We supply positioning stages to builders of wafer inspection tools. They need a piezo Z stage that sits on their XY stage and focuses a 300 mm wafer on its vacuum chuck.

1. Focus travel of at least 100 µm, at any temperature from 10 to 40 °C and with full payload, held under closed-loop control.
2. Payload up to 7 kg, counting the chuck, the wafer and anything fixed to them.
3. First vertical resonance of at least 140 Hz with that payload.
4. The XY stage accelerates at up to 5 m/s². The platform may shift sideways by 5 µm at most.
5. It fits within a 420 mm square, cables apart. The chuck's top is no more than 50 mm above the mounting face. Mass with chuck is at most 9 kg.
6. It bolts to a plate flat within 10 µm, with four M5 screws on 350 x 150 mm, reached from above.
7. It takes SEMI M1 wafers, 300 mm, held from the back by vacuum at 300 mbar absolute through a 4 mm tube.
8. The tool unloads wafers in two ways: with edge-grip fingers up to 3.5 mm thick, or with three 6 mm lift pins, equally spaced at 105 mm radius, one of them on the 150 mm axis of the bolt pattern.
9. Our piezo controller gives -30 to +150 V on up to four channels and reads position sensors.
10. Clean-room air. No grease and no rubbing parts. The chuck comes off for cleaning without touching the vacuum line.
11. A knock on the chuck or a power cut must do no damage.
12. 100 a year. This is a premium product: performance comes before cost, but not regardless of it.

We have our own machining, inspection and clean assembly. Suppliers cover castings, sheet metal, mouldings, grinding, erosion, heat treatment, plating, welding, printed parts, electronics and optics.

# The design

The height limit and the resonance decide most of this. I aim for 140 µm of travel, so that the 100 µm asked for survives heat and weak stacks, and I size for 80 N on the chuck, where 7 kg is 69 N. With about 2.3 kg of platform moving too, 140 Hz needs 9.3 kg x (2π x 140)² = 7.2 N/µm of vertical stiffness. I aim for 10.

**Getting 140 µm out of a flat box**

A piezo stack grows by about 0.15% of its length, so lifting directly would take 140 / 0.0015 = 93 mm of upright ceramic. The whole height is 50 mm. The stacks must lie down and push levers.

Three drives set height and level with nothing left over; a fourth would fight the other three. They lie at 120°, tails near the centre, in an octagonal base 375 mm across and 15 mm high. A 350 mm platform, also 15 mm thick, hangs over the base's well.

The lever ratio is the real choice. A stack of 10 x 10 x 72 mm gives 108 µm over the full voltage and blocks at 4,500 N, so its stiffness is 4,500 / 108 = 42 N/µm. Through a ratio of 2.5, three give 3 x 42 / 2.5² = 20 N/µm. I expect hinges and frame to take half of that, which leaves about 10. A ratio of 5 with 36 mm stacks would save length, but gives 3 x 83 / 5² = 10 N/µm before losses. Halved, that misses the 7.2. So the ratio is 2.5: the stack pushes 9 mm below a hinge, and the platform stands on a link 22.5 mm out.

From 0 to 150 V a stack grows 90 µm free, or 225 µm at the platform. I estimate that 190 µm remains after the springs and flexures. Temperature takes up to 35 µm and the payload 8, which leaves 147 µm.

**One steel block per drive**

Pins and bearings would rub and have play, so frame, hinge, lever and link are one piece of 17-4PH, hardened to H900. The hinge is 0.7 mm thick between notches of 3 mm radius, and 24 mm wide. At 140 µm it turns 0.14 / 22.5 = 6.2 mrad. That takes 0.49 N·m, so bending is 6 x 490 / (24 x 0.7²) = 250 MPa. The stack's push, up to 1,600 N, adds 1,600 / (24 x 0.7) = 95 MPa. Yield is 1,170 MPa. Fatigue at the wire-eroded notches has still to be worked out before release. The link is a 0.5 mm blade, 7 mm tall, which bends as the lever tilts.

Ceramic breaks in tension, so seven disc springs press each lever down with 330 N, 32.5 mm from the hinge. That puts 330 x 32.5 / 9 = 1,190 N on the stack, or 12 MPa. The same springs pull the platform down when the voltage falls. A hardened 440C nose cap with a 50 mm crown rolls on the lever, so little bending reaches the ceramic.

The steel block grows less than the aluminium base. I screw it down only under hinge and link, and leave 0.5 mm under its tail.

**Holding the platform sideways**

Crossed rollers would need grease. Instead, three flat leaves of 301 spring strip run tangentially between base and platform, 0.5 mm thick, 18 mm wide and 35 mm free. Each has 193,000 x 9 / 35 = 50 N/µm along its length, and only 10 N/mm up and down. Side stiffness is 1.5 x 50 = 75 N/µm. At 5 m/s² the 9.3 kg pushes with 47 N, a shift of 0.6 µm at the leaves.

A capacitive sensor sits beside each drive, at 120 mm radius. Its gap opens from 0.2 to 0.34 mm. The loop then corrects creep, hysteresis and unequal stacks.

Stops guard this against vertical knocks. Shoulder screws catch the platform 0.25 mm above rest, and set screws 0.1 mm below, while half the sensor gap is still open.

**Wafer side**

The chuck is 301 mm across and 10.5 mm thick. It stands on a ring at 110 to 130 mm radius, directly over the platform's 12 mm wide circular rib. Three openings, 7.5 mm deep, start at 134 mm radius, so fingers get 16 mm under the wafer. Ways of 8 mm in chuck and base let the lift pins through. Vacuum enters the platform from below through an M5 elbow and crosses to the chuck past an O-ring, so six screws free the chuck and the hose stays put. Two dowels 160° apart allow one position only.

**Making a hundred a year**

Moulds and castings don't pay at this volume, and flat faces need stable metal. Base, platform and chuck are 6061-T6: machined, stress-relieved and lapped, base and platform after finishing cuts. Base and platform get electroless nickel, the chuck hard anodising and a last lapping. This asks for corners that a cutter can reach, and for floors that stay stiff: 5 mm in the well (2 mm under the board), 4 mm under the drives and 4 mm of skin over the platform's bays.

The amplifiers are milled, drilled and tapped soft, then hardened, ground underneath and wire-eroded. All their slits must therefore run straight through. Leaves, their clamps and the shims are laser-cut from sheet. Blocks, caps, bolts and the cable clamp are milled or turned.

I buy the stacks, disc springs, sensor plates, shoulder screws, elbow, O-ring, dowels and screws. A junction board gives each stack its own socket and keeps the calibration memory, so controllers can be exchanged. I order it with a 220 kΩ bleed resistor across each stack.

Two fits are lapped to measurement, and a picked shim sets each sensor's gap. Each tail cap is lapped to its stack, so that the lever lies level at 0 V. Each 1 mm shim between link and platform is lapped to its link's height, within 3 µm. Otherwise the drives would spend travel on levelling the platform.

Assembly goes upward. Stacks, caps and springs go into the amplifiers, and these into the base, screwed from below. Probes, board, wiring and guide leaves follow. The platform, with targets, dowels and elbow fitted, is lowered on and screwed from above. Then come the stops, cable clamp, calibration, O-ring and chuck.

**Against the brief**

1. Travel: 147 µm by estimate at the worst temperature and load. To be tested, with creep and holding.
2. Payload: met; sized for 80 N against 69 N.
3. Resonance: √(10,000,000 / 9.3) / 2π = 165 Hz by estimate. To be tested. It depends on a flat plate under the whole base. Borne only on pads at the four screws, stiffness falls to about 7.5 N/µm and the margin almost disappears. The buyer must say whether the plate carries the whole base; if not, the base needs a stiffer floor.
4. Side shift: 0.6 µm at the leaves. Tilting adds to it at the wafer, so to be tested.
5. Size: met, 375 mm square against 420, and 41.5 mm to the chuck's top, 41.75 mm at the upper stop, against 50. Mass: met. By the model's volumes, base 2.6, platform 2.3, chuck 1.9, amplifiers 0.8 and the rest, with the wafer, 0.6 make 8.2 kg against 9. That is about 0.4 kg over my budget of 7.8.
6. Mounting: met; the four screws, on 350 x 150 mm, lie at 190 mm radius, outside the platform's edge at 175.
7. Wafer and vacuum: interfaces met, with a 301 mm chuck and an elbow for 4 mm tube. Leakage round the chuck's pin ways and screw holes is to be tested.
8. Fingers and lift pins: met, 7.5 mm openings for 3.5 mm fingers, and 8 mm ways for 6 mm pins at 105 mm radius, one on the 150 mm axis.
9. Controller: drive met, three of four channels used, with the stacks rated for its -30 to +150 V. Whether it reads capacitive probes isn't shown: the buyer must confirm it, or a converter has to be added.
10. Clean room: no grease, and the chuck comes off without the hose: met. No rubbing: missed in one place, since the disc springs' edges slide a little on each other at every stroke. Particles are to be tested. A one-piece spring, clamped at both ends, must replace each disc pack; its force, fatigue life and room have to be worked out, and a stiffer one costs travel. The 1 mm gap round the platform stays open, since a seal would rub, so wiping needs care.
11. Knocks up and down: stops fitted, to be tested. Knocks from the side: missed, since they go into the leaves and links. Side stops must catch the platform before either is harmed; their gap has to be worked out from the leaves' buckling load and from how differently base and platform may warm, and setting it takes time. Power cut: met; the platform sinks to its rest height as the stacks discharge, with the springs still pressing on the ceramic. There is no brake. The stacks keep charge, so users must command zero and wait a minute before unplugging. Whoever forgets risks a shock at up to 150 V, hence the bleed resistors. With a stack's 26 µF, 220 kΩ brings 150 V below 60 V in about 5 s and below 1 V in 30 s, for 0.1 W of heat each at full voltage. A plug touched sooner can still shock, so the drive cable, which ends open in the model, needs one with shrouded contacts.
12. Cost: not costed. The fitted shims and caps take skilled time, and a failed drive means a return to the factory and a new calibration. Both are the price of the stiffness, but this stays open until the stage is costed at 100 a year and the buyer has said whether factory returns will do.

**Open points**

The model that follows doesn't have these yet, and all three hold up its release, as does the fatigue sum for the notches:

- side stops
- springs that don't rub
- a shrouded plug on the drive cable

design.py (build123d, millimetres) builds the pieces and their assembly, and ends with product, the parts list, where each made piece names the folder of its shop programs. Its other words: bodies: what moves as one, the first standing still; joins: how the copies of a body hold; joints: a tree, each at 0 in the pose drawn; loose: taken away before the rest moves; stops: copies that meet at the end of a range; followers: pushed along until they touch; springs: their two ends; order: each copy with the way it comes from, and how far; show: about six seconds of the product at work; stands: false if it is held, hung or bolted down; mounted: what a wall, door or bench holds; prop: only held or worked on; hosted: borne by the machine named in part_of; part_of: the larger machine; limbs: a latch, tab or flap that bends as part of its piece; carries: the load of its use; yearly: how many are made in a year; spec: the ratings, loads, sizes and flows of such a product; harnesses: wires and cables with their ends, holds and runs, cut to length.

FILE: design.py
"""Piezo Z stage for 300 mm wafers: three levered stacks, each with its own sensor, lift a flexure-guided platform by 0.14 mm."""
from math import cos, degrees, radians, sin, sqrt

from build123d import *


CLEAR = {2.5: 2.9, 3: 3.4, 4: 4.5, 5: 5.5, 6: 6.6}  # clearance holes
EDGE = 0.5  # chamfer on the outer edges
TRAVEL, GAIN, PAYLOAD = 0.14, 2.5, 80  # mm from rest, lever ratio, newtons
DRIVE_ANGLES, GUIDE_ANGLES, CABLE_ANGLE = (90, 210, 330), (30, 150, 270), 135

# Base
BASE_W, BASE_H, CORNER_CUT, CORNER_R = 375, 15, 75, 6
WELL_D = 352
FLOOR, WELL_FILLET, SEAT_R = 5, 10.5, 5.5
MOUNT_OUT, MOUNT_ALONG, MOUNT_BORE, MOUNT_DEPTH = 175, (55, 75), 10, 5.5  # for ISO 4762 M5
MOUNT_L = 16
HOST = Pos(0, 0, MOUNT_L + MOUNT_DEPTH - BASE_H)  # the face of the XY stage, which the mounting screws enter
CORNER_HOLES = [(-148.5, -134), (-134, -148.5), (142, 142), (128, 156), (143.5, -113.5)]
PIN_HOLE_D, PIN_R = 8, 105  # ways for the host's lift pins
AMP_Z, AMP_ROOM, TAIL_GAP = 4, 2, 0.5  # level of the amplifier seats, room round each and under its tail
RIB_W, RIB_IN, RIB_Z, PAD_IN, LEAF_PAD_W, PAD_R = 44, 85, 14, 148, 14, 2
DOWN_GAP, UP_GAP = 0.1, 0.25  # from rest to the stops

# Platform
PLATFORM_D, PLATFORM_H = 350, 15
RIM_R, RIM_BORE, RIM_DEPTH = 158, 12, 9
FIXING_R, FIXING_SPREAD = 167.5, 6  # M5 holes beside each rim screw
CENTRE_D, LIFT_D, LIFT_SCREW_R = 40, 25, 16
OUTER_RING, INNER_RING, TAP_DEPTH = (120, 18), (68, 6), 11  # radius and count of the M4 holes
POCKET_DEPTH, POCKET_R, SPOKE_W, BANDS = 11, 8.5, 40, ((74, 114), (126, 163))
BLOCK_POCKET, SPRING_ROOM = (28, 10.1, 3), 8
LINK_HOLE_D, LINK_BORE, LINK_BORE_DEPTH = 3.8, 7, 1.8
TOP = BASE_H + PLATFORM_H

# Chuck and wafer: wafer chuck 300, for a SEMI M1 wafer
WAFER_D, WAFER_T, NOTCH, NOTCH_ANGLE = 300, 0.775, 1, 12
CHUCK_D, CHUCK_T, CHUCK_GAP = 301, 10.5, 1
LUG_ANGLE, LUG_R, LUG_W, LUG_ROOT, LUG_TIP, LUG_HOLE_R, LUG_HOLE_D = -140, 161, 7, 5.5, 1.5, 157, 2.5
RELIEF_SPAN, RELIEF_DEPTH = 73, 7.5  # openings for a gripper under the wafer's edge
RELIEF_R, CHUCK_SEAT, CHUCK_BORE, CHUCK_BORE_DEPTH = 134, (110, 130), 8, 6
GROOVE_RADII, GROOVE_W, GROOVE_DEPTH, GROOVE_ANGLE = (30, 60, 90, 129), 2, 0.5, 110
PORT_D, PORT_DEPTH, ELBOW_ROOM = 3, 6, (34, 24)  # the platform's port is tapped M5 for a push-in fitting
SEAL_BORE, SEAL_CORD, SEAL_GROOVE = 8, 1.5, (2, 1.15)  # O-ring between platform and chuck
DOWEL_D, DOWEL_L, DOWEL_IN, DOWEL_PLAY, DOWEL_ANGLES = 4, 12, 8, 0.15, (10, 170)  # the chuck fits one way only
UNLOAD = 20  # how far the host raises the wafer to exchange it
CHUCK_Z = TOP + CHUCK_GAP

# Amplifier: x runs outward from the notch hinge, z up from its underside
HINGE_R, AMP_W, AMP_H, AMP_R, SHORT_ARM = 109.5, 24, 21, 8, 9
HINGE_T, NOTCH_R, THROAT, SLIT, WIRE_R = 0.7, 3, 2, 1, 0.5
POST_L, WINDOW_L, WINDOW_W, BACK_L, PUSH_HOLE, PUSH_POINT, LEAD_X, LEAD_HOLE = 6.5, 86.5, 14, 6, 8.5, 1.55, -75, 6
TOE_H, TIP_Z = 6.5, 10.5
LIP_L, LIP_GAP = 3, 0.35  # without its stack the lever lands on the toe's lip, after 9 mrad
BLADE_T, HEAD_T, HEAD_IN, HEAD_OUT, LINK_SCREW_Y = 0.5, 3.5, 7, 1.5, 6  # the link: a blade on the lever, and its head
AMP_SCREW_Y, AMP_TAP_DEPTH = 7.5, 6.8
STACK_Z, HINGE_Z, LONG_ARM = AMP_H / 2, AMP_H / 2 + SHORT_ARM, GAIN * SHORT_ARM
WINDOW_X, SPRING_X = -THROAT - POST_L, LONG_ARM + 10
AMP_BACK, AMP_FRONT = WINDOW_X - WINDOW_L - BACK_L, SPRING_X + 8
AMP_SCREWS = [(x, s * AMP_SCREW_Y) for x in (WINDOW_X + POST_L / 2, LONG_ARM) for s in (-1, 1)]  # the tail is free to grow
LINK_SCREWS = [(LONG_ARM - HEAD_IN / 2, s * LINK_SCREW_Y) for s in (-1, 1)]
LEVEL_T = BASE_H + POCKET_DEPTH - AMP_Z - AMP_H  # each level shim is lapped to its link's measured height, within 0.003

# Stack, caps and springs
STACK_W, STACK_L, STACK_END, FREE_STROKE, BLOCKING, VOLTS = 10, 72, 2, 0.108, 4500, (-30, 150)
SWING = (-0.04, 0.19)  # lift at the two ends of VOLTS; 10 to 40 C take 0.035 of it each way, the payload 0.008
NOSE_L, CAP_T, STEM_D, TAPER_L, CROWN_D, CROWN_R = 11.5, 2.5, 8, 4.5, 3.5, 50  # the crown rolls on the lever's flat, in the plane of the hinge
TAIL_W, TAIL_LIP, TAIL_PLAY = 2 * STACK_Z, 1, 0.1
DISC_OD, DISC_ID, DISCS, PACK_FREE, PACK_H, PACK_FORCE = 16, 8.2, 7, 7.35, 5.6, 330  # 1190 N on the stack
BOLT_D, BOLT_HOLE, BOLT_HEX, BOLT_HEAD, BOLT_THREAD, BOLT_UNDERCUT = 8, 8.8, 11, 2, 5.5, 1.2
BOLT_L = TIP_Z + PACK_H - TOE_H
STACK_FRONT, STACK_BACK = -NOSE_L, -NOSE_L - STACK_L
TAIL_L = STACK_BACK - WINDOW_X + WINDOW_L  # faced and lapped to suit its stack, so that the sprung lever lies level at 0 V and 25 C

# Guide leaves and stop screws
LEAF_W, LEAF_T, LEAF_PITCH, LEAF_Z, LEAF_SCREW_X, LEAF_R = 18, 0.5, 45, 9.5, 6, 1
CLAMP_W, CLAMP_T = 10, 2
BLOCK_H = BASE_H + BLOCK_POCKET[2] - LEAF_Z - LEAF_T
LOW_STOP_R, LOW_STOP_L, STOP_HOLE_D, SHOULDER_L = 168, 12, 7.5, 10

# A sensor beside each drive, under the chuck's seat: three servo channels hold height and level
SENSOR, SENSOR_TURN, SENSOR_SCREW_Y, SENSOR_WEB, SENSOR_GAP, SENSOR_ROOM = (14, 28, 5), -20, 10, 2, 0.2, 2

# Board and cable exit: x runs toward the rear corner
BOARD, BOARD_AT, BOARD_SCREW_Y, BOARD_POCKET = (48, 50, 1.6), (90, -14), 21, (52, 34, 3)
SOCKET_PITCH, EARTH_AT, TERMINAL_T, WASHER = 9, (128, 24), 0.8, (4.1, 7.6, 0.9)
CABLE_CORES = {"RETURN1": "black", "PIEZO1": "red", "RETURN3": "grey", "PIEZO3": "pink", "RETURN2": "violet", "PIEZO2": "orange",
               "GND": "blue", "SDA": "white", "SCL": "yellow", "+5V": "brown"}
EXIT_W, EXIT_IN, EXIT_Z, EXIT_SCREW, EXIT_PLAY = 52, 177, 9.5, (195, 20), 0.2
EXIT_WAYS = {"hose": (-10.5, 4), "cable": (-4, 6), "probe 1": (2, 2), "probe 3": (5, 2), "probe 2": (8, 2), "earth": (11, 2)}  # place, diameter
EXIT_OUT = (BASE_W - CORNER_CUT) / sqrt(2)
EXIT_BORE, EXIT_BORE_DEPTH, EXIT_TAIL, EXIT_GRIP, EXIT_L = 8, 2.4, 50, EXIT_IN + 3, EXIT_OUT - EDGE - EXIT_IN
RUBBER_W, RUBBER_T, RUBBER_ROOM, SQUEEZE = 26, 3, (30, 3.3), 0.6
RUBBER_Z = EXIT_Z + RUBBER_ROOM[1] - RUBBER_T
LINES_Z = RUBBER_Z + SQUEEZE  # the tops of all lines lie level, pressed into the rubber
PROBE_Z, SHIM_T = BASE_H - 2 * SENSOR[2] - SENSOR_GAP, 0.3  # each shim is picked, 0.1 to 0.5, from the measured heights of probe and target
ELBOW_DROP, ELBOW_REACH = 12, 18.5

UP, DOWN = (Align.CENTER, Align.CENTER, Align.MIN), (Align.CENTER, Align.CENTER, Align.MAX)
OUTWARD = (Align.MIN, Align.CENTER)
FLIP, REAR = Rot(180, 0, 0), Rot(0, 0, CABLE_ANGLE)
DRIVES = [Rot(0, 0, a) * Pos(HINGE_R, 0, AMP_Z) for a in DRIVE_ANGLES]
GUIDES = [Rot(0, 0, a) * Pos(RIM_R, 0, LEAF_Z) for a in GUIDE_ANGLES]
SENSORS = [Rot(0, 0, a + SENSOR_TURN) * Pos(OUTER_RING[0], 0) for a in DRIVE_ANGLES]


def polar(r, angle):
    return r * cos(radians(angle)), r * sin(radians(angle))


def point(place, x, y, z=0):
    return tuple((place * Pos(x, y, z)).position)


def way(place, x, y, z=0):
    return tuple(Vector(point(place, x, y, z)) - place.position)


def plan(places, points):
    return [point(place, *p)[:2] for place in places for p in points]


def ring(r, count, start=0):
    return [polar(r, start + 360 * i / count) for i in range(count)]


MOUNT_HOLES = plan(PolarLocations(0, 4), [(MOUNT_OUT, s * y) for s in (-1, 1) for y in MOUNT_ALONG]) + CORNER_HOLES
STOP_HOLES, LOW_STOPS = ([polar(r, a) for a in DRIVE_ANGLES] for r in (RIM_R, LOW_STOP_R))
LINK_HOLES = plan(DRIVES, LINK_SCREWS)
PORT, *DOWELS = [polar(OUTER_RING[0], a) for a in (GROOVE_ANGLE, *DOWEL_ANGLES)]
GUIDE_HOLES, PIN_HOLES = ([polar(r, a) for a in GUIDE_ANGLES] for r in (RIM_R, PIN_R))
FIXING_HOLES = [polar(FIXING_R, a + s * FIXING_SPREAD) for a in sorted(DRIVE_ANGLES + GUIDE_ANGLES) for s in (-1, 1)]
LIFT_SCREWS = plan([Rot(0, 0, a) * Pos(PIN_R, 0) for a in GUIDE_ANGLES], ring(LIFT_SCREW_R, 3))
RING_HOLES = ring(*OUTER_RING) + ring(*INNER_RING)
CHUCK_SCREWS, LUG_HOLES = ring(OUTER_RING[0], 6, LUG_ANGLE), ring(LUG_HOLE_R, 3, LUG_ANGLE)[:2]
CLAMP_HOLES = [(-LEAF_SCREW_X, 0), (LEAF_SCREW_X, 0)]
ANCHOR_HOLES = [(x, LEAF_PITCH) for x, _ in CLAMP_HOLES]
SENSOR_SCREWS = plan(SENSORS, [(0, -SENSOR_SCREW_Y), (0, SENSOR_SCREW_Y)])
BOARD_HOLES = [(0, -BOARD_SCREW_Y), (0, BOARD_SCREW_Y)]
BOARD_SCREWS = plan([REAR * Pos(*BOARD_AT)], BOARD_HOLES)
EXIT_HOLES = [(EXIT_SCREW[0], s * EXIT_SCREW[1]) for s in (-1, 1)]


def base_outline():
    with BuildSketch() as outline:
        Rectangle(BASE_W, BASE_W)
        chamfer(outline.vertices(), CORNER_CUT)
        fillet(outline.vertices(), CORNER_R)
    return outline.sketch


def well(leaf_pads):
    """The round well, less the ribs that tie each amplifier's seat to the rim, and less the pads of the leaves."""
    with BuildSketch() as shape:
        Circle(WELL_D / 2)
        with PolarLocations(RIB_IN, 3, DRIVE_ANGLES[0]):
            RectangleRounded(WELL_D / 2, RIB_W, SEAT_R, align=OUTWARD, mode=Mode.SUBTRACT)
        if leaf_pads:
            with PolarLocations(PAD_IN - PAD_R, 3, GUIDE_ANGLES[0]), Locations((0, LEAF_PITCH - CLAMP_W / 2)):
                RectangleRounded(WELL_D / 4, LEAF_PAD_W, PAD_R, align=Align.MIN, mode=Mode.SUBTRACT)
        fillet([v for v in shape.edges().filter_by(GeomType.LINE).vertices() if Vector(v).length > WELL_D / 2 - 0.1], WELL_FILLET)
    return shape.sketch


def rooms(places, length, width, radius=SEAT_R):
    with BuildSketch() as pockets:
        with Locations(*places):
            RectangleRounded(length, width, radius)
    return pockets.sketch


def amplifier_rooms(back, front):
    """A pocket round each amplifier, from x = back to x = front."""
    return rooms(PolarLocations(HINGE_R + (back + front) / 2, 3, DRIVE_ANGLES[0]), front - back + 2 * AMP_ROOM, AMP_W + 2 * AMP_ROOM, AMP_R)


def base_pockets():
    """Each pocket's outline and the height of its floor."""
    return {
        "well to the ribs": (Circle(WELL_D / 2), RIB_Z),
        "well to the pads": (well(False), LEAF_Z),
        "well floor": (well(True), FLOOR),
        "cable exit": (rooms([REAR * Pos(EXIT_SCREW[0], 0)], 1.5 * EXIT_W, EXIT_W), EXIT_Z),
        "amplifier seats": (amplifier_rooms(AMP_BACK, AMP_FRONT), AMP_Z),
        "room under the tails": (amplifier_rooms(AMP_BACK, WINDOW_X - 2 * AMP_ROOM), AMP_Z - TAIL_GAP),
        "probe seats": (rooms(SENSORS, SENSOR[0] + 2 * SENSOR_ROOM, SENSOR[1] + 2 * SENSOR_ROOM), PROBE_Z - SHIM_T),
        "room under the board": (rooms([REAR * Pos(*BOARD_AT)], *BOARD_POCKET[:2]), FLOOR - BOARD_POCKET[2]),
    }


BASE_THREADS = {6: LOW_STOPS, 5: STOP_HOLES, 4: plan([REAR], [*EXIT_HOLES, EARTH_AT]), 3: plan(GUIDES, ANCHOR_HOLES) + BOARD_SCREWS, 2.5: SENSOR_SCREWS}
SINK_D, SINK_IN = 9.6, 0.32  # countersink for ISO 10642 M4, and how far the head lies in


def make_base():
    outline, pockets = base_outline(), base_pockets()
    with BuildPart() as base:
        extrude(outline, BASE_H)
        chamfer(base.edges().filter_by(Plane.XY), EDGE)
        for shape, floor in pockets.values():
            extrude(Pos(0, 0, floor) * shape, BASE_H, dir=(0, 0, 1), mode=Mode.SUBTRACT)
        with Locations((0, 0, BASE_H)):
            with Locations(*MOUNT_HOLES):
                CounterBoreHole(CLEAR[5] / 2, MOUNT_BORE / 2, MOUNT_DEPTH)
            with Locations(*PIN_HOLES):
                Hole(PIN_HOLE_D / 2)
            for d, points in BASE_THREADS.items():
                with Locations(*points):
                    Hole(d / 2)
        with Locations(*plan(DRIVES, AMP_SCREWS)), Locations(FLIP):
            CounterSinkHole(CLEAR[4] / 2, SINK_D / 2, counter_sink_angle=90)
        with BuildSketch(Plane(REAR * Plane.YZ.offset(PAD_IN).location)):
            for y, d in EXIT_WAYS.values():
                with Locations((y, LINES_Z)):
                    SlotOverall(2 * d, d, rotation=90)
        extrude(amount=CORNER_CUT, mode=Mode.SUBTRACT)
        y, d = EXIT_WAYS["cable"]
        with Locations(point(REAR, PAD_IN, y, LINES_Z - d / 2)):
            Sphere(d / 2, mode=Mode.SUBTRACT)
    return base.part


def platform_pockets():
    """Each pocket in the underside, and its depth."""
    with BuildSketch() as bays:
        for inner, outer in reversed(BANDS):
            Circle(outer)
            Circle(inner, mode=Mode.SUBTRACT)
        with PolarLocations(0, 3, GUIDE_ANGLES[0]):
            Rectangle(PLATFORM_D, SPOKE_W, mode=Mode.SUBTRACT)
        fillet(bays.edges().filter_by(GeomType.LINE).vertices(), POCKET_R)
    return {
        "lightening bays": (bays.sketch, POCKET_DEPTH),
        "amplifier rooms": (amplifier_rooms(AMP_BACK, LONG_ARM + AMP_R / 2), POCKET_DEPTH),
        "spring rooms": (amplifier_rooms(LONG_ARM - HEAD_IN, AMP_FRONT - AMP_ROOM / 2), SPRING_ROOM),
        "guide block seats": (rooms(PolarLocations(RIM_R, 3, GUIDE_ANGLES[0]), *BLOCK_POCKET[:2], 3.5), BLOCK_POCKET[2]),
        "elbow seat": (rooms([Pos(*PORT) * REAR], *ELBOW_ROOM), PLATFORM_H - PORT_DEPTH),
    }


PLATFORM_THREADS = {5: FIXING_HOLES + [PORT], 4: RING_HOLES, 3: LIFT_SCREWS}
PLATFORM_BORES = [(STOP_HOLES, STOP_HOLE_D, RIM_BORE, TOP - RIB_Z - SHOULDER_L + UP_GAP), (GUIDE_HOLES, CLEAR[6], RIM_BORE, RIM_DEPTH),
                  (LINK_HOLES, LINK_HOLE_D, LINK_BORE, LINK_BORE_DEPTH)]
SENSOR_TAP_DEPTH = 8


def make_platform():
    pockets = platform_pockets()
    with BuildPart() as platform:
        Cylinder(PLATFORM_D / 2, PLATFORM_H, align=UP)
        Hole(CENTRE_D / 2)
        chamfer(platform.edges().filter_by(GeomType.CIRCLE), EDGE)
        for shape, depth in pockets.values():
            extrude(shape, depth, dir=(0, 0, 1), mode=Mode.SUBTRACT)
        with Locations(*SENSOR_SCREWS):
            Hole(2.5 / 2, SENSOR_TAP_DEPTH)
        with Locations((0, 0, PLATFORM_H)):
            with Locations(*PIN_HOLES):
                Hole(LIFT_D / 2)
            for points, d, bore, depth in PLATFORM_BORES:
                with Locations(*points):
                    CounterBoreHole(d / 2, bore / 2, depth)
            for d, points in PLATFORM_THREADS.items():
                with Locations(*points):
                    CounterSinkHole(d / 2, d / 2 + EDGE, TAP_DEPTH, 90)
            with Locations(*DOWELS):
                Hole(DOWEL_D / 2)
        with BuildSketch(Plane.XY.offset(PLATFORM_H)), Locations(PORT):
            Circle(SEAL_BORE / 2 + SEAL_GROOVE[0])
            Circle(SEAL_BORE / 2, mode=Mode.SUBTRACT)
        extrude(amount=-SEAL_GROOVE[1], mode=Mode.SUBTRACT)
    return platform.part


def chuck_outline():
    with BuildSketch() as outline:
        Circle(CHUCK_D / 2)
        with PolarLocations(0, 2, LUG_ANGLE, 240):
            RectangleRounded(LUG_R, LUG_W, LUG_TIP, align=OUTWARD)
        fillet([v for v in outline.edges().filter_by(GeomType.LINE).vertices() if Vector(v).length < CHUCK_D / 2 + 0.1], LUG_ROOT)
    return outline.sketch


def chuck_reliefs():
    with BuildSketch() as reliefs:
        with PolarLocations(0, 3, LUG_ANGLE + 60):
            Polygon((0, 0), polar(CHUCK_D, -RELIEF_SPAN / 2), polar(CHUCK_D, RELIEF_SPAN / 2), align=None)
        Circle(RELIEF_R, mode=Mode.SUBTRACT)
        Circle(LUG_R, mode=Mode.INTERSECT)
        fillet(reliefs.edges().filter_by(GeomType.LINE).vertices(), SEAT_R)
    return reliefs.sketch


def make_chuck():
    outline, reliefs = chuck_outline(), chuck_reliefs()
    with BuildPart() as chuck:
        extrude(outline, CHUCK_T, dir=(0, 0, 1))
        with BuildSketch():
            Circle(CHUCK_SEAT[1])
            Circle(CHUCK_SEAT[0], mode=Mode.SUBTRACT)
        extrude(amount=-CHUCK_GAP)
        extrude(Pos(0, 0, CHUCK_T) * reliefs, RELIEF_DEPTH, dir=(0, 0, -1), mode=Mode.SUBTRACT)
        with BuildSketch(Plane.XY.offset(CHUCK_T)):
            for r in reversed(GROOVE_RADII):
                Circle(r + GROOVE_W / 2)
                Circle(r - GROOVE_W / 2, mode=Mode.SUBTRACT)
            with PolarLocations(0, 3, GROOVE_ANGLE):
                Rectangle(GROOVE_RADII[-1], GROOVE_W, align=OUTWARD)
        extrude(amount=-GROOVE_DEPTH, mode=Mode.SUBTRACT)
        with Locations(*DOWELS):
            Hole((DOWEL_D + DOWEL_PLAY) / 2, DOWEL_L - DOWEL_IN)
        with Locations((0, 0, CHUCK_T)):
            with Locations(PORT):
                Hole(PORT_D / 2)
            with Locations(*CHUCK_SCREWS):
                CounterBoreHole(CLEAR[4] / 2, CHUCK_BORE / 2, CHUCK_BORE_DEPTH)
            with Locations(*PIN_HOLES):
                Hole(PIN_HOLE_D / 2)
            with Locations(*LUG_HOLES):
                Hole(LUG_HOLE_D / 2)
    return chuck.part


def amplifier_outline():
    return Pos(AMP_BACK, 0) * RectangleRounded(AMP_FRONT - AMP_BACK, AMP_W, AMP_R, align=OUTWARD)


def amplifier_cuts():
    """What the wire takes out of the block's side, as corners (x, z, radius) and as circles (x, z, diameter)."""
    r = WIRE_R
    notch_z, over, out, lip, sole = HINGE_T / 2 + NOTCH_R, AMP_H + 1, AMP_FRONT + 1, AMP_FRONT - LIP_L, TOE_H + SLIT
    inner, outer, head_z, heel = LONG_ARM - BLADE_T / 2, LONG_ARM + BLADE_T / 2, AMP_H - HEAD_T, LONG_ARM - HEAD_IN - SLIT
    slit = [(-THROAT, HINGE_Z - notch_z, 0), (-THROAT, TOE_H, r), (lip, TOE_H, r), (lip, sole - LIP_GAP, 0),
            (out, sole - LIP_GAP, 0), (out, sole, 0), (0, sole, 0), (0, HINGE_Z - notch_z, 0)]
    behind_link = [(heel, over, 0), (heel, head_z - 2 * SLIT, 0), (inner - 3 * r, TIP_Z, r), (inner, TIP_Z, r), (inner, head_z, r),
                   (LONG_ARM - HEAD_IN, head_z, 0), (LONG_ARM - HEAD_IN, over, 0)]
    before_link = [(LONG_ARM + HEAD_OUT, over, 0), (LONG_ARM + HEAD_OUT, head_z, 0), (outer, head_z, r), (outer, TIP_Z, r), (out, TIP_Z, 0), (out, over, 0)]
    return [slit, behind_link, before_link], [*[(0, HINGE_Z + s * notch_z, 2 * NOTCH_R) for s in (-1, 1)], (LEAD_X, STACK_Z, LEAD_HOLE)]


def make_amplifier():
    block, (outlines, circles) = amplifier_outline(), amplifier_cuts()
    with BuildPart() as amplifier:
        with BuildSketch():
            add(block)
            with Locations((WINDOW_X - WINDOW_L, 0)):
                RectangleRounded(WINDOW_L, WINDOW_W, WIRE_R, align=OUTWARD, mode=Mode.SUBTRACT)
        extrude(amount=AMP_H)
        with BuildSketch(Plane.XZ):
            for corners in outlines:
                with BuildSketch() as cut:
                    Polygon(*[c[:2] for c in corners], align=None)
                    for x, z, r in corners:
                        if r:
                            fillet(cut.vertices().sort_by_distance((x, z))[0], r)
            for x, z, d in circles:
                with Locations((x, z)):
                    Circle(d / 2)
        extrude(amount=AMP_W, both=True, mode=Mode.SUBTRACT)
        with Locations(Pos(-THROAT, 0, STACK_Z) * Rot(0, 90, 0)):
            Cylinder(PUSH_HOLE / 2, -AMP_BACK, align=DOWN, mode=Mode.SUBTRACT)
            Cone(PUSH_HOLE / 2, 0, PUSH_POINT, align=UP, mode=Mode.SUBTRACT)
        with Locations(*AMP_SCREWS, (SPRING_X, 0)):
            Hole(4 / 2, AMP_TAP_DEPTH)
        with Locations((SPRING_X, 0, TIP_Z)):
            Hole(BOLT_HOLE / 2, TIP_Z - TOE_H - SLIT)
        with Locations((0, 0, AMP_H)), Locations(*LINK_SCREWS):
            Hole(3 / 2, HEAD_T)
    return amplifier.part


def make_nose_cap():
    rise = CROWN_R - sqrt(CROWN_R**2 - (CROWN_D / 2) ** 2)
    with BuildPart() as cap:
        Box(STACK_W, STACK_W, CAP_T, align=UP)
        with BuildSketch(Plane.XZ):
            with BuildLine():
                Polyline((0, NOSE_L), (0, CAP_T), (STEM_D / 2, CAP_T), (STEM_D / 2, NOSE_L - TAPER_L), (CROWN_D / 2, NOSE_L - rise))
                RadiusArc((CROWN_D / 2, NOSE_L - rise), (0, NOSE_L), -CROWN_R)
            make_face()
        revolve(axis=Axis.Z)
        fillet(cap.edges().filter_by(GeomType.CIRCLE).sort_by(Axis.Z)[0], EDGE)
    return cap.part


def make_tail_cap():
    """It slides into the window from above; its lips hold the stack on the line of thrust."""
    with BuildPart() as cap:
        with BuildSketch(Plane.XZ):
            with Locations((0, -TAIL_LIP)):
                Rectangle(WINDOW_W - TAIL_PLAY, TAIL_LIP + TAIL_L, align=(Align.CENTER, Align.MIN))
                Rectangle(STACK_W + 2 * TAIL_PLAY, 2 * TAIL_LIP, mode=Mode.SUBTRACT)
        extrude(amount=TAIL_W / 2, both=True)
        chamfer(cap.edges().group_by(Axis.Z)[-1], EDGE)
    return cap.part


def make_spring_bolt():
    with BuildPart() as bolt:
        with BuildSketch():
            RegularPolygon(BOLT_HEX / 2, 6, major_radius=False)
        extrude(amount=-BOLT_HEAD)
        Cylinder(BOLT_D / 2, BOLT_L, align=UP)
        Cylinder(3 / 2, BOLT_L + BOLT_UNDERCUT, align=UP)
        with Locations((0, 0, BOLT_L + BOLT_UNDERCUT)):
            Cylinder(4 / 2, BOLT_THREAD - BOLT_UNDERCUT, align=UP)
        chamfer(bolt.edges().sort_by(Axis.Z)[-1], 0.4)
    return bolt.part


def make_level_shim():
    with BuildPart() as shim:
        with BuildSketch():
            with Locations((-HEAD_IN / 2, 0)):
                RectangleRounded(HEAD_IN + HEAD_OUT, AMP_W, LEAF_R, align=OUTWARD)
            with Locations((0, -LINK_SCREW_Y), (0, LINK_SCREW_Y)):
                Circle(CLEAR[3] / 2, mode=Mode.SUBTRACT)
        extrude(amount=LEVEL_T)
    return shim.part


def make_guide_leaf():
    with BuildPart() as leaf:
        with BuildSketch():
            with Locations((0, LEAF_PITCH / 2)):
                RectangleRounded(LEAF_W, LEAF_PITCH + CLAMP_W, LEAF_R)
            with Locations(*CLAMP_HOLES, *ANCHOR_HOLES):
                Circle(CLEAR[3] / 2, mode=Mode.SUBTRACT)
        extrude(amount=LEAF_T)
    return leaf.part


def make_leaf_clamp():
    with BuildPart() as clamp:
        with BuildSketch():
            RectangleRounded(LEAF_W + 2, CLAMP_W, LEAF_R)
            with Locations(*CLAMP_HOLES):
                Circle(CLEAR[3] / 2, mode=Mode.SUBTRACT)
        extrude(amount=CLAMP_T)
    return clamp.part


def make_guide_block():
    with BuildPart() as block:
        with BuildSketch():
            RectangleRounded(LEAF_W, CLAMP_W, LEAF_R)
        extrude(amount=BLOCK_H)
        Hole(6 / 2)
        with Locations(*CLAMP_HOLES):
            Hole(3 / 2)
    return block.part


def make_cable_clamp():
    with BuildPart() as clamp:
        with BuildSketch(Plane.YZ.offset(EXIT_IN - EXIT_SCREW[0])):
            Rectangle(EXIT_W - 2 * EXIT_PLAY, BASE_H - EXIT_Z, align=(Align.CENTER, Align.MIN))
            Rectangle(*RUBBER_ROOM, align=(Align.CENTER, Align.MIN), mode=Mode.SUBTRACT)
        extrude(amount=EXIT_L)
        with Locations(*[(0, y, BASE_H - EXIT_Z) for _, y in EXIT_HOLES]):
            CounterBoreHole(CLEAR[4] / 2, EXIT_BORE / 2, EXIT_BORE_DEPTH)
    return clamp.part


def make_cable_pad():
    with BuildPart() as pad:
        Box(EXIT_L, RUBBER_W, RUBBER_T, align=UP)
    return pad.part


def make_probe_shim():
    with BuildPart() as shim:
        with BuildSketch():
            RectangleRounded(*SENSOR[:2], LEAF_R)
            with Locations((0, -SENSOR_SCREW_Y), (0, SENSOR_SCREW_Y)):
                Circle(CLEAR[3] / 2, mode=Mode.SUBTRACT)
        extrude(amount=SHIM_T)
    return shim.part


def make_junction_board():
    with BuildPart() as board:
        Box(*BOARD, align=UP)
        with Locations(*BOARD_HOLES):
            Hole(3.2 / 2)
    return board.part


def make_wafer():
    with BuildPart() as wafer:
        with BuildSketch():
            Circle(WAFER_D / 2)
            with Locations((WAFER_D / 2, 0)):
                RegularPolygon(NOTCH, 4, mode=Mode.SUBTRACT)
        extrude(amount=WAFER_T)
    return wafer.part


def make_piezo(length):
    with BuildPart() as piezo:
        Box(STACK_W, STACK_W, length, align=UP)
    return piezo.part


def make_washer(bore, outside, height):
    with BuildPart() as washer:
        Cylinder(outside / 2, height, align=UP)
        Hole(bore / 2)
    return washer.part


def make_dowel():
    with BuildPart() as dowel:
        Cylinder(DOWEL_D / 2, DOWEL_L, align=UP)
        chamfer(dowel.edges().filter_by(GeomType.CIRCLE), DOWEL_D / 10)
    return dowel.part


def make_chuck_seal():
    with BuildPart() as seal:
        Torus((SEAL_BORE + SEAL_CORD) / 2, SEAL_CORD / 2)
    return seal.part


def make_spring_pack():
    return make_washer(DISC_ID, DISC_OD, PACK_H)


def make_sensor_plate():
    with BuildPart() as plate:
        Box(*SENSOR, align=UP)
        with Locations((0, -SENSOR_SCREW_Y, SENSOR[2]), (0, SENSOR_SCREW_Y, SENSOR[2])):
            CounterBoreHole(CLEAR[2.5] / 2, 2.5, SENSOR[2] - SENSOR_WEB)
    return plate.part


def make_vacuum_elbow():
    with BuildPart() as elbow:
        with BuildSketch():
            RegularPolygon(4, 6, major_radius=False)
        extrude(amount=4)
        Cylinder(2.5, 4, align=DOWN)
        with Locations((0, 0, ELBOW_DROP)):
            Cylinder(5.25, ELBOW_DROP - 4, align=DOWN)
            Sphere(5.25)
        with Locations(Pos(ELBOW_REACH, 0, ELBOW_DROP) * Rot(0, 90, 0)):
            Cylinder(5.25, ELBOW_REACH, align=DOWN)
            CounterBoreHole(1.25, 2.1, 15, ELBOW_REACH)
        Hole(1.25, ELBOW_DROP + 1)
    return elbow.part


def make_screw(d, length, head_d, head_h, key, top_d=None):
    """Socket screw: cap head, or button head (top_d)."""
    with BuildPart() as screw:
        if top_d:
            Cone(head_d / 2, top_d / 2, head_h, align=UP)
        else:
            Cylinder(head_d / 2, head_h, align=UP)
            chamfer(screw.edges().sort_by(Axis.Z)[-1], d / 10)
        Cylinder(d / 2, length, align=DOWN)
        with BuildSketch(Plane.XY.offset(head_h)):
            RegularPolygon(key / 2, 6, major_radius=False)
        extrude(amount=-0.55 * head_h, mode=Mode.SUBTRACT)
    return screw.part


def make_countersunk_screw(d, length, key):
    with BuildPart() as screw:
        Cone(d / 2, 1.12 * d, 0.62 * d, align=DOWN)
        Cylinder(d / 2, length, align=DOWN)
        with BuildSketch():
            RegularPolygon(key / 2, 6, major_radius=False)
        extrude(amount=-0.44 * d, mode=Mode.SUBTRACT)
    return screw.part


def make_set_screw(d, length, key):
    with BuildPart() as screw:
        Cylinder(d / 2, length, align=DOWN)
        chamfer(screw.edges().sort_by(Axis.Z)[0], d / 10)
        with BuildSketch():
            RegularPolygon(key / 2, 6, major_radius=False)
        extrude(amount=-0.78 * d, mode=Mode.SUBTRACT)
    return screw.part


def make_shoulder_screw():
    with BuildPart() as screw:
        add(Pos(0, 0, SHOULDER_L) * make_screw(6, SHOULDER_L, 10, 4.5, 3))
        Cylinder(3.9 / 2, 2.4, align=DOWN)
        with Locations((0, 0, -2.4)):
            Cylinder(5 / 2, 7.1, align=DOWN)
    return screw.part


def on_axis(x, facing=1):
    """Places on the three stacks' axes."""
    return [drive * Pos(x, 0, STACK_Z) * Rot(0, 90 * facing, 0) for drive in DRIVES]

PROBES, TARGETS = [s * Pos(0, 0, PROBE_Z) for s in SENSORS], [s * Pos(0, 0, BASE_H) * FLIP for s in SENSORS]
EARTH, ELBOW = REAR * Pos(*EARTH_AT, FLOOR), Pos(*PORT, TOP - PORT_DEPTH) * REAR * FLIP
CLAMPS = [g * FLIP for g in GUIDES] + [g * Pos(0, LEAF_PITCH, LEAF_T) for g in GUIDES]

if __name__ == "__main__":
    amplifier, bolt, pack, level, shim = make_amplifier(), make_spring_bolt(), make_spring_pack(), make_level_shim(), make_probe_shim()
    stack, stack_end, nose, tail = make_piezo(STACK_L - STACK_END), make_piezo(STACK_END), make_nose_cap(), make_tail_cap()
    leaf, leaf_clamp, block, sensor = make_guide_leaf(), make_leaf_clamp(), make_guide_block(), make_sensor_plate()
    m2_5x6, m3x6, m3x8 = make_screw(2.5, 6, 4.5, 2.5, 2), make_screw(3, 6, 5.7, 1.65, 2, 3.5), make_screw(3, 8, 5.7, 1.65, 2, 3.5)
    m4x6, m4x8, m4x12 = make_screw(4, 6, 7, 4, 3), make_screw(4, 8, 7.6, 2.2, 2.5, 4.6), make_screw(4, 12, 7, 4, 3)
    m5x16, m6x10, dowel = make_screw(5, MOUNT_L, 8.5, 5, 4), make_screw(6, 10, 10, 6, 5), make_dowel()
    sunk, low_stop, high_stop = make_countersunk_screw(4, 8, 2.5), make_set_screw(6, LOW_STOP_L, 3), make_shoulder_screw()
    assembly = Compound(children=[
        Location() * make_base(),  # Base-1
        Pos(0, 0, BASE_H) * make_platform(),  # Platform-1
        Pos(0, 0, CHUCK_Z) * make_chuck(),  # Chuck-1
        Pos(0, 0, CHUCK_Z + CHUCK_T) * Rot(0, 0, NOTCH_ANGLE) * make_wafer(),  # Wafer-1
        *[drive * amplifier for drive in DRIVES],  # Amplifier
        *[place * stack for place in on_axis(STACK_BACK)],  # Piezo stack
        *[place * stack_end for place in on_axis(STACK_FRONT - STACK_END)],  # Piezo stack end
        *[place * nose for place in on_axis(STACK_FRONT)],  # Nose cap
        *[place * Rot(0, 0, 90) * tail for place in on_axis(STACK_BACK, -1)],  # Tail cap
        *[drive * Pos(SPRING_X, 0, TIP_Z) * pack for drive in DRIVES],  # Spring pack
        *[drive * Pos(SPRING_X, 0, TIP_Z + PACK_H) * FLIP * bolt for drive in DRIVES],  # Spring bolt
        *[drive * Pos(LINK_SCREWS[0][0], 0, AMP_H) * level for drive in DRIVES],  # Level shim
        *[Pos(*p, TOP - LINK_BORE_DEPTH) * m3x8 for p in LINK_HOLES],  # Link screw
        *[Pos(*p, SINK_IN) * FLIP * sunk for p in plan(DRIVES, AMP_SCREWS)],  # Amplifier screw
        *[guide * leaf for guide in GUIDES],  # Guide leaf
        *[guide * Pos(0, 0, LEAF_T) * block for guide in GUIDES],  # Guide block
        *[place * leaf_clamp for place in CLAMPS],  # Leaf clamp
        *[place * Pos(*p, CLAMP_T) * m3x8 for place in CLAMPS for p in CLAMP_HOLES],  # Leaf screw
        *[Pos(*p, TOP - RIM_DEPTH) * m6x10 for p in GUIDE_HOLES],  # Guide screw
        *[Pos(*p, RIB_Z) * high_stop for p in STOP_HOLES],  # Upper stop screw
        *[Pos(*p, BASE_H - DOWN_GAP - LOW_STOP_L) * FLIP * low_stop for p in LOW_STOPS],  # Lower stop screw
        *[place * FLIP * shim for place in PROBES],  # Probe shim
        *[place * sensor for place in PROBES],  # Sensor probe
        *[place * sensor for place in TARGETS],  # Sensor target
        *[place * Pos(0, s * SENSOR_SCREW_Y, SENSOR_WEB) * m2_5x6 for place in PROBES + TARGETS for s in (-1, 1)],  # Sensor screw
        REAR * Pos(*BOARD_AT, FLOOR) * make_junction_board(),  # Junction board-1
        *[Pos(*p, FLOOR + BOARD[2]) * m3x6 for p in BOARD_SCREWS],  # Board screw
        EARTH * Pos(0, 0, TERMINAL_T) * make_washer(*WASHER),  # Earth washer-1
        EARTH * Pos(0, 0, TERMINAL_T + WASHER[2]) * m4x6,  # Earth screw-1
        REAR * Pos(EXIT_SCREW[0], 0, EXIT_Z) * make_cable_clamp(),  # Cable clamp-1
        REAR * Pos(EXIT_IN + EXIT_L / 2, 0, RUBBER_Z) * make_cable_pad(),  # Cable pad-1
        *[REAR * Pos(*p, BASE_H - EXIT_BORE_DEPTH) * m4x8 for p in EXIT_HOLES],  # Clamp screw
        ELBOW * make_vacuum_elbow(),  # Vacuum elbow-1
        Pos(*PORT, TOP - SEAL_GROOVE[1] / 2) * make_chuck_seal(),  # Chuck seal-1
        *[Pos(*p, TOP - DOWEL_IN) * dowel for p in DOWELS],  # Chuck dowel
        *[Pos(*p, CHUCK_Z + CHUCK_T - CHUCK_BORE_DEPTH) * m4x12 for p in CHUCK_SCREWS],  # Chuck screw
        *[Pos(0, 0, BASE_H - MOUNT_DEPTH) * place * m5x16 for place in GridLocations(2 * MOUNT_OUT, 2 * MOUNT_ALONG[1], 2, 2)],  # Mounting screw
    ])
    assembly.location = HOST


def at(place, x, y, z=0):
    return point(HOST * place, x, y, z)


def copies(name, last=3, first=1):
    return [f"{name}-{i}" for i in range(first, last + 1)]


def made(folder, material, finish, **more):
    return {"folder": folder, "material": material, "finish": finish, **more}


def thread(male, d, pitch, start, end):
    return {"male": male, "d": d, "pitch": pitch, "from": start, "to": end}


def put(names, side=(0, 0, 1), travel=40):
    return {"put": names, "from": side, "travel": travel}


def drive_steps(i, drive):
    """The nose is bonded to its stack in a jig. With the lever wedged up and the stem centred by foil, the tail cap is
    bedded in epoxy. The springs come last and load the stack along its axis only."""
    return {"group": f"drive {i}", "steps": [
        {"put": [f"Amplifier-{i}"]},
        {"group": f"stack {i}", "steps": [{"put": [f"Piezo stack-{i}", f"Piezo stack end-{i}"]}, put([f"Nose cap-{i}"], way(drive, 1, 0))]},
        {"put": [f"@stack {i}"], "path": [way(drive, -10, 0), (0, 0, 30)]},
        put([f"Tail cap-{i}"]), put([f"Spring pack-{i}"]), put([f"Spring bolt-{i}"])]}


def laid(route):
    """Pairs in a route are places on the well's floor."""
    return [at(REAR, *p, FLOOR + 1.5) if isinstance(p, tuple) else p for p in route]


def dab(place, heading):
    return {"by": "glue", "on": "Base-1", "at": laid([place])[0], "along": way(REAR, *heading)}


def piezo_leads(i, side, socket, route, **dabs):
    """A stack's two leads leave, sleeved, through a cheek of its amplifier and run to its own socket."""
    drive = DRIVES[i - 1]
    return {"name": f"Piezo leads {i}", "after": "Board screw-1",
            "ends": {"stack": {"on": f"Piezo stack-{i}", "by": "lead", "at": at(drive, LEAD_X, side * STACK_W / 2, STACK_Z), "out": way(drive, 0, side),
                               "row": way(drive, 1, 0), "pitch": 2},
                     "board": {"board": "Junction board-1", "ref": socket, "keyed": "plug and socket bear the channel's number", "fitted_in_place": True}},
            "holds": dabs, "runs": [{"via": ["stack", *laid(route), "board"], "cover": "sleeve"}],
            "wires": [[f"{net}{i}", f"stack.{pin}", f"board.{pin}", f"AWG26 {colour} PTFE", 0.2] for pin, net, colour in ((1, "PIEZO", "red"), (2, "RETURN", "black"))]}


def outgoing(name, groove, after, start, route, dabs=(), **cable):
    y, d = EXIT_WAYS[groove]
    z = LINES_Z - d / 2
    holds = dict(dabs, clamp={"by": "Cable pad-1", "at": at(REAR, EXIT_GRIP, y, z), "along": way(REAR, 1, 0), "after": "@clamp"})
    line = cable if "wires" in cable else {"cables": [{"d": d, "from": "in", "to": "out", **cable}]}
    return {"name": name, "after": after,
            "ends": {"in": start, "out": {"by": "open", "at": at(REAR, EXIT_GRIP + EXIT_TAIL, y, z), "out": way(REAR, -1, 0)}},
            "holds": holds, "runs": [["in", *laid(route), "clamp", EXIT_TAIL, "out"]], **line}


def probe_lead(i, route, lane, **dabs):
    """It is glued down in its lane between the board and a lift pin's way."""
    start = {"on": f"Sensor probe-{i}", "by": "lead", "at": at(PROBES[i - 1], -SENSOR[0] / 2, 0, SENSOR[2] / 2), "out": way(PROBES[i - 1], -1, 0)}
    return outgoing(f"Probe lead {i}", f"probe {i}", "Board screw-1", start, [*route, "lane", 82],
                    dict(dabs, lane=dab((100, lane), (1, 0))), kind="coax", amps=0.001)


def rearward(copy, by, place, *local):
    return {"on": copy, "by": by, "at": at(place, *local), "out": way(REAR, 1, 0)}


ALUMINIUM, PH_STEEL, STEEL = "aluminium 6061-T6", "stainless steel 17-4PH", "stainless steel"
PIEZO = {"bought": f"multilayer piezo stack actuator 10 x 10 x 72, {VOLTS[1]} V, {1000 * FREE_STROKE:.0f} um from {VOLTS[0]} V, {BLOCKING} N, 26 uF, with leads",
         "material": "ceramic PZT", "finish": "green paint"}
STROKE = FREE_STROKE * VOLTS[1] / (VOLTS[1] - VOLTS[0])  # unloaded, from 0 V
NUMBERED = list(enumerate(DRIVES, 1))

product = {
    "name": "Piezo Z stage for 300 mm wafers",
    "yearly": 100,
    "pieces": {
        "Base": made("base", ALUMINIUM, "nickel"),
        "Platform": made("platform", ALUMINIUM, "nickel"),
        "Chuck": made("chuck", ALUMINIUM, "#161a26 anodised"),
        "Amplifier": made("amplifier", PH_STEEL, STEEL, threads=[thread(False, 4, 0.7, (SPRING_X, 0, TOE_H), (SPRING_X, 0, 0))]),
        "Nose cap": made("nose_cap", "stainless steel 440C", STEEL),
        "Tail cap": made("tail_cap", "aluminium 7075-T6", "aluminium"),  # its growth offsets some of the frame's
        "Spring bolt": made("spring_bolt", PH_STEEL, STEEL, threads=[thread(True, 4, 0.7, (0, 0, BOLT_L + BOLT_UNDERCUT), (0, 0, BOLT_L + BOLT_THREAD))]),
        "Level shim": made("level_shim", "stainless steel 304", STEEL),
        "Guide leaf": made("guide_leaf", "stainless spring steel 301", STEEL, flexible=True),
        "Guide block": made("guide_block", "stainless steel 304", STEEL),
        "Leaf clamp": made("leaf_clamp", "stainless steel 304", STEEL),
        "Cable clamp": made("cable_clamp", ALUMINIUM, "nickel"),
        "Cable pad": made("cable_pad", "rubber EPDM", "black rubber"),
        "Probe shim": made("probe_shim", "stainless steel 304", STEEL),
        "Junction board": made("junction_board", "FR4", "green"),
        "Wafer": {"bought": "silicon wafer 300 x 0.775, notched", "material": "crystal silicon", "finish": "#c0826c paint", "grams": 128, "prop": True},
        "Piezo stack": {**PIEZO, "grams": 55},
        "Piezo stack end": {**PIEZO, "grams": 1.5},
        "Spring pack": {"bought": f"disc spring pack, {DISCS} in series, DIN 2093 B 16 x 8.2 x 0.6, plated, free length {PACK_FREE}, sorted to {PACK_FORCE} N +-10% at {PACK_H}",
                        "material": "spring steel 51CrV4", "finish": "nickel", "grams": 4.9},
        "Sensor probe": {"bought": "capacitive sensor probe plate 28 x 14 x 5, guarded, 0.5 mm range, with coaxial lead", "material": "aluminium", "finish": "gold", "grams": 6},
        "Sensor target": {"bought": "capacitive sensor target plate 28 x 14 x 5, lapped, earthed by its screws", "material": "aluminium", "finish": "gold", "grams": 5},
        "Upper stop screw": {"bought": "precision shoulder screw 6 x 10, M5, stainless, shoulder length +0.05 / 0", "material": "stainless steel 303", "finish": STEEL,
                             "grams": 5.9, "threads": [thread(True, 5, 0.8, (0, 0, -2.4), (0, 0, -9.5))]},
        "Chuck seal": {"bought": f"ORING {SEAL_BORE}x{SEAL_CORD}", "material": "rubber FKM"},
        "Vacuum elbow": {"bought": "push-in vacuum elbow M5 with sealing ring, 4 mm tube", "material": "brass", "finish": "nickel", "grams": 5,
                         "threads": [thread(True, 5, 0.8, (0, 0, 0), (0, 0, -4))]},
        "Earth washer": {"bought": "spring lock washer M4, DIN 127 B, 4.1 x 7.6 x 0.9", "material": "stainless spring steel 301", "finish": STEEL, "grams": 0.2},
        "Mounting screw": {"bought": "ISO4762 M5x16", "finish": STEEL, "hosted": True},
        # Stainless A2; the earth screw clamps the earth lead's ring terminal, TERMINAL_T thick, under its washer
        **{name: {"bought": size, "finish": STEEL} for name, size in {
            "Link screw": "ISO7380 M3x8", "Amplifier screw": "ISO10642 M4x8", "Leaf screw": "ISO7380 M3x8",
            "Guide screw": "ISO4762 M6x10", "Sensor screw": "ISO4762 M2.5x6", "Board screw": "ISO7380 M3x6",
            "Chuck dowel": f"ISO2338 {DOWEL_D}x{DOWEL_L}", "Lower stop screw": "ISO4026 M6x12", "Earth screw": "ISO4762 M4x6",
            "Clamp screw": "ISO7380 M4x8", "Chuck screw": "ISO4762 M4x12"}.items()},
    },
    "bodies": {
        "frame": ["Base-1"],
        "platform": ["Platform-1", "Chuck-1", "Vacuum elbow-1", "Chuck seal-1", *copies("Chuck dowel", 2), *copies("Chuck screw", 6),
                     *copies("Sensor target"), *copies("Sensor screw", 12, 7),
                     *copies("Guide block"), *copies("Guide screw"), *copies("Leaf clamp"), *copies("Leaf screw", 6)],
        "wafer": ["Wafer-1"],
        **{f"nose {i}": [f"Piezo stack end-{i}", f"Nose cap-{i}"] for i, _ in NUMBERED},
    },
    "joins": [["Cable pad-1", "Cable clamp-1", "glue"], *[[dowel, "Platform-1", "press"] for dowel in copies("Chuck dowel", 2)],
              *[[f"Nose cap-{i}", f"Piezo stack end-{i}", "glue"] for i, _ in NUMBERED],
              *[[f"Tail cap-{i}", f"{other}-{i}", "glue"] for i, _ in NUMBERED for other in ("Piezo stack", "Amplifier")],
              # Thread locker, on the screws that are set and on the threads that each stroke loads
              *[[screw, "Base-1", "glue"] for screw in copies("Lower stop screw")],
              *[[f"Spring bolt-{i}", f"Amplifier-{i}", "glue"] for i, _ in NUMBERED]],
    "joints": [{"name": "lift", "type": "slide", "on": "frame", "moves": "platform", "at": at(REAR, 0, 0, BASE_H), "axis": (0, 0, 1), "range": [-DOWN_GAP, UP_GAP]},
               # The wafer only lies on the chuck; the host's lift pins or gripper raise it
               {"name": "unload", "type": "slide", "on": "platform", "moves": "wafer", "at": at(REAR, 0, 0, CHUCK_Z + CHUCK_T), "axis": (0, 0, 1),
                "range": [0, UNLOAD], "loose": True},
               *[{"name": f"piezo {i}", "type": "slide", "on": "frame", "moves": f"nose {i}", "at": at(d, STACK_FRONT, 0, STACK_Z),
                  "axis": way(d, 1, 0), "range": [lift / GAIN for lift in SWING]} for i, d in NUMBERED]],
    "limbs": [{"name": f"lever {i}", "of": f"Amplifier-{i}", "box": [(0, -AMP_W, TOE_H + SLIT - LIP_GAP / 2), (AMP_FRONT + 1, AMP_W, AMP_H + 1)],
               "at": at(d, 0, 0, HINGE_Z), "axis": way(d, 0, -1), "range": [degrees(-DOWN_GAP / LONG_ARM), degrees(UP_GAP / LONG_ARM)],
               "with": [f"Level shim-{i}", *copies("Link screw", 2 * i, 2 * i - 1)]} for i, d in NUMBERED],
    "followers": [{"joint": "lever 1", "between": ["lever 1", "Nose cap-1"], "toward": -1}, {"joint": "lift", "between": ["Platform-1", "Level shim-1"], "toward": -1},
                  *[{"joint": f"lever {i}", "between": [f"Level shim-{i}", "Platform-1"], "toward": 1} for i in (2, 3)],
                  *[{"joint": f"piezo {i}", "between": [f"Nose cap-{i}", f"lever {i}"], "toward": 1} for i in (2, 3)]],
    # The drive works between these stops; only a knock or an overload reaches them
    "stops": [{"joint": "lift", "at": -DOWN_GAP, "between": ["Platform-1", "Lower stop screw-1"]},
              {"joint": "lift", "at": UP_GAP, "between": ["Platform-1", "Upper stop screw-1"]}],
    "springs": [*[{"copy": f"Guide leaf-{i}", "from": ["frame", at(g, 0, LEAF_PITCH, LEAF_T / 2)], "to": ["platform", at(g, 0, 0, LEAF_T / 2)]}
                  for i, g in enumerate(GUIDES, 1)],
                *[{"copy": f"Spring pack-{i}", "from": ["frame", at(d, SPRING_X, 0, TIP_Z + PACK_H)], "to": [f"lever {i}", at(d, SPRING_X, 0, TIP_Z)]}
                  for i, d in NUMBERED]],
    "order": [
        {"put": ["Base-1"]},
        *[step for i, d in NUMBERED for step in (drive_steps(i, d), put([f"@drive {i}"]))],
        put(copies("Amplifier screw", 12), (0, 0, -1)),
        put(copies("Probe shim")), put([*copies("Sensor probe"), "Junction board-1"]), put(copies("Sensor screw", 6) + copies("Board screw", 2)),
        {"group": "earth", "steps": [{"put": ["Earth screw-1"]}, put(["Earth washer-1"], (0, 0, -1))]}, put(["@earth"]),
        *[step for i, _ in NUMBERED for step in (
            {"group": f"guide {i}", "steps": [{"put": [f"Guide block-{i}"]}, put([f"Guide leaf-{i}"], (0, 0, -1)), put([f"Leaf clamp-{i}"], (0, 0, -1)),
                                              put(copies("Leaf screw", 2 * i, 2 * i - 1), (0, 0, -1))]}, put([f"@guide {i}"]))],
        put(copies("Leaf clamp", 6, 4)), put(copies("Leaf screw", 12, 7)),
        {"group": "platform", "steps": [{"put": ["Platform-1"]}, put(copies("Chuck dowel", 2)), put([*copies("Sensor target"), "Vacuum elbow-1"], (0, 0, -1)),
                                        put(copies("Sensor screw", 12, 7), (0, 0, -1))]},
        put(copies("Level shim")), put(["@platform"]), put(copies("Guide screw")), put(copies("Link screw", 6)),
        put(copies("Upper stop screw")), put(copies("Lower stop screw"), (0, 0, -1)),
        {"group": "clamp", "steps": [{"put": ["Cable clamp-1"]}, put(["Cable pad-1"], (0, 0, -1))]},
        put(["@clamp"]), put(copies("Clamp screw", 2)), put(copies("Mounting screw", 4)),
        put(["Chuck seal-1"]), put(["Chuck-1"]), put(copies("Chuck screw", 6)), put(["Wafer-1"]),
    ],
    "harnesses": [
        piezo_leads(1, 1, "J2", [45, (44, -14)]),
        piezo_leads(2, -1, "J4", [75, (38, 20), (46, 2)]),
        piezo_leads(3, -1, "J3", [88, (-27, 24), (-14, 15), (-3, 2), "dab", 50, (44, -6)], dab=dab((20, 2), (1, 0))),
        outgoing("Drive cable", "cable", "Board screw-1", {"board": "Junction board-1", "ref": "J1"}, [65], kind="10x0.14 screened cable",
                 cores=[[net, str(pin), str(pin), colour, 0.2 if pin < 7 else 0.01] for pin, (net, colour) in enumerate(CABLE_CORES.items(), 1)]),
        probe_lead(1, [90, "dab", 150, (-4, -15), (0, -2), (12, 2), (50, 11)], 13.5, dab=dab((-5, -40), (-1, 4))),
        probe_lead(2, [120, (52, 60), (58, 30), (78, 20)], 19.5),
        probe_lead(3, [75, "dab", 160, (-14, 16), (0, 5), (12, 6), (50, 15)], 16.5, dab=dab((-45, 28), (1, 0))),
        outgoing("Earth lead", "earth", "@earth", {**rearward("Earth screw-1", "ring M4", EARTH, 0, 0), "row": (0, 0, 1)}, [45],
                 wires=[["PE", "in.1", "out.1", "AWG16 green-yellow PTFE"]]),
        outgoing("Vacuum hose", "hose", "Board screw-1", rearward("Vacuum elbow-1", "fitting", ELBOW, ELBOW_REACH, 0, ELBOW_DROP), [80], kind="PU hose 4x2"),
    ],
    "show": [*[{"move": {"piezo 1": share * TRAVEL / GAIN}, "seconds": 1} for share in (1, 0, 0.5, 0)],
             *[{"move": {"unload": height}, "seconds": 1.2} for height in (UNLOAD, 0)]],
    "carries": [{"on": ["Chuck-1"], "newtons": PAYLOAD}],
    "stands": False, "mounted": ["Base-1", *copies("Mounting screw", 4)], "part_of": "XY stage of a wafer inspection tool",
    "spec": {
        "size": [BASE_W, BASE_W, None], "grams": 7800,
        "wafer": WAFER_D, "range_c": [10, 40], "volts": VOLTS[1], "watts": 3.3, "vacuum": ["Chuck-1", "Chuck seal-1", "Platform-1", "Vacuum elbow-1"], "mbar": 300,
        "mates": [["Chuck-1", "wafer chuck 300", at(REAR, 0, 0, CHUCK_Z + CHUCK_T), (0, 0, 1)], ["Wafer-1", "wafer 300"], ["Platform-1", "M5"]],
        "work": [{"drive": "piezo 1", "by": "motor", "out": "lift", "travel": TRAVEL, "newtons": PAYLOAD, "rated": BLOCKING * (STROKE - TRAVEL / GAIN) / FREE_STROKE}],
        "loads": [{"on": "Chuck-1", "newtons": PAYLOAD, "way": (0, 0, -1), "at": at(REAR, 0, 0, CHUCK_Z + CHUCK_T)}],
        "flows": [{"of": "vacuum", "bar": -0.7, "in": at(REAR, GROOVE_RADII[-1], 0, CHUCK_Z + CHUCK_T - GROOVE_DEPTH / 2),
                   "out": at(ELBOW, ELBOW_REACH - 1, 0, ELBOW_DROP)}],
    },
}
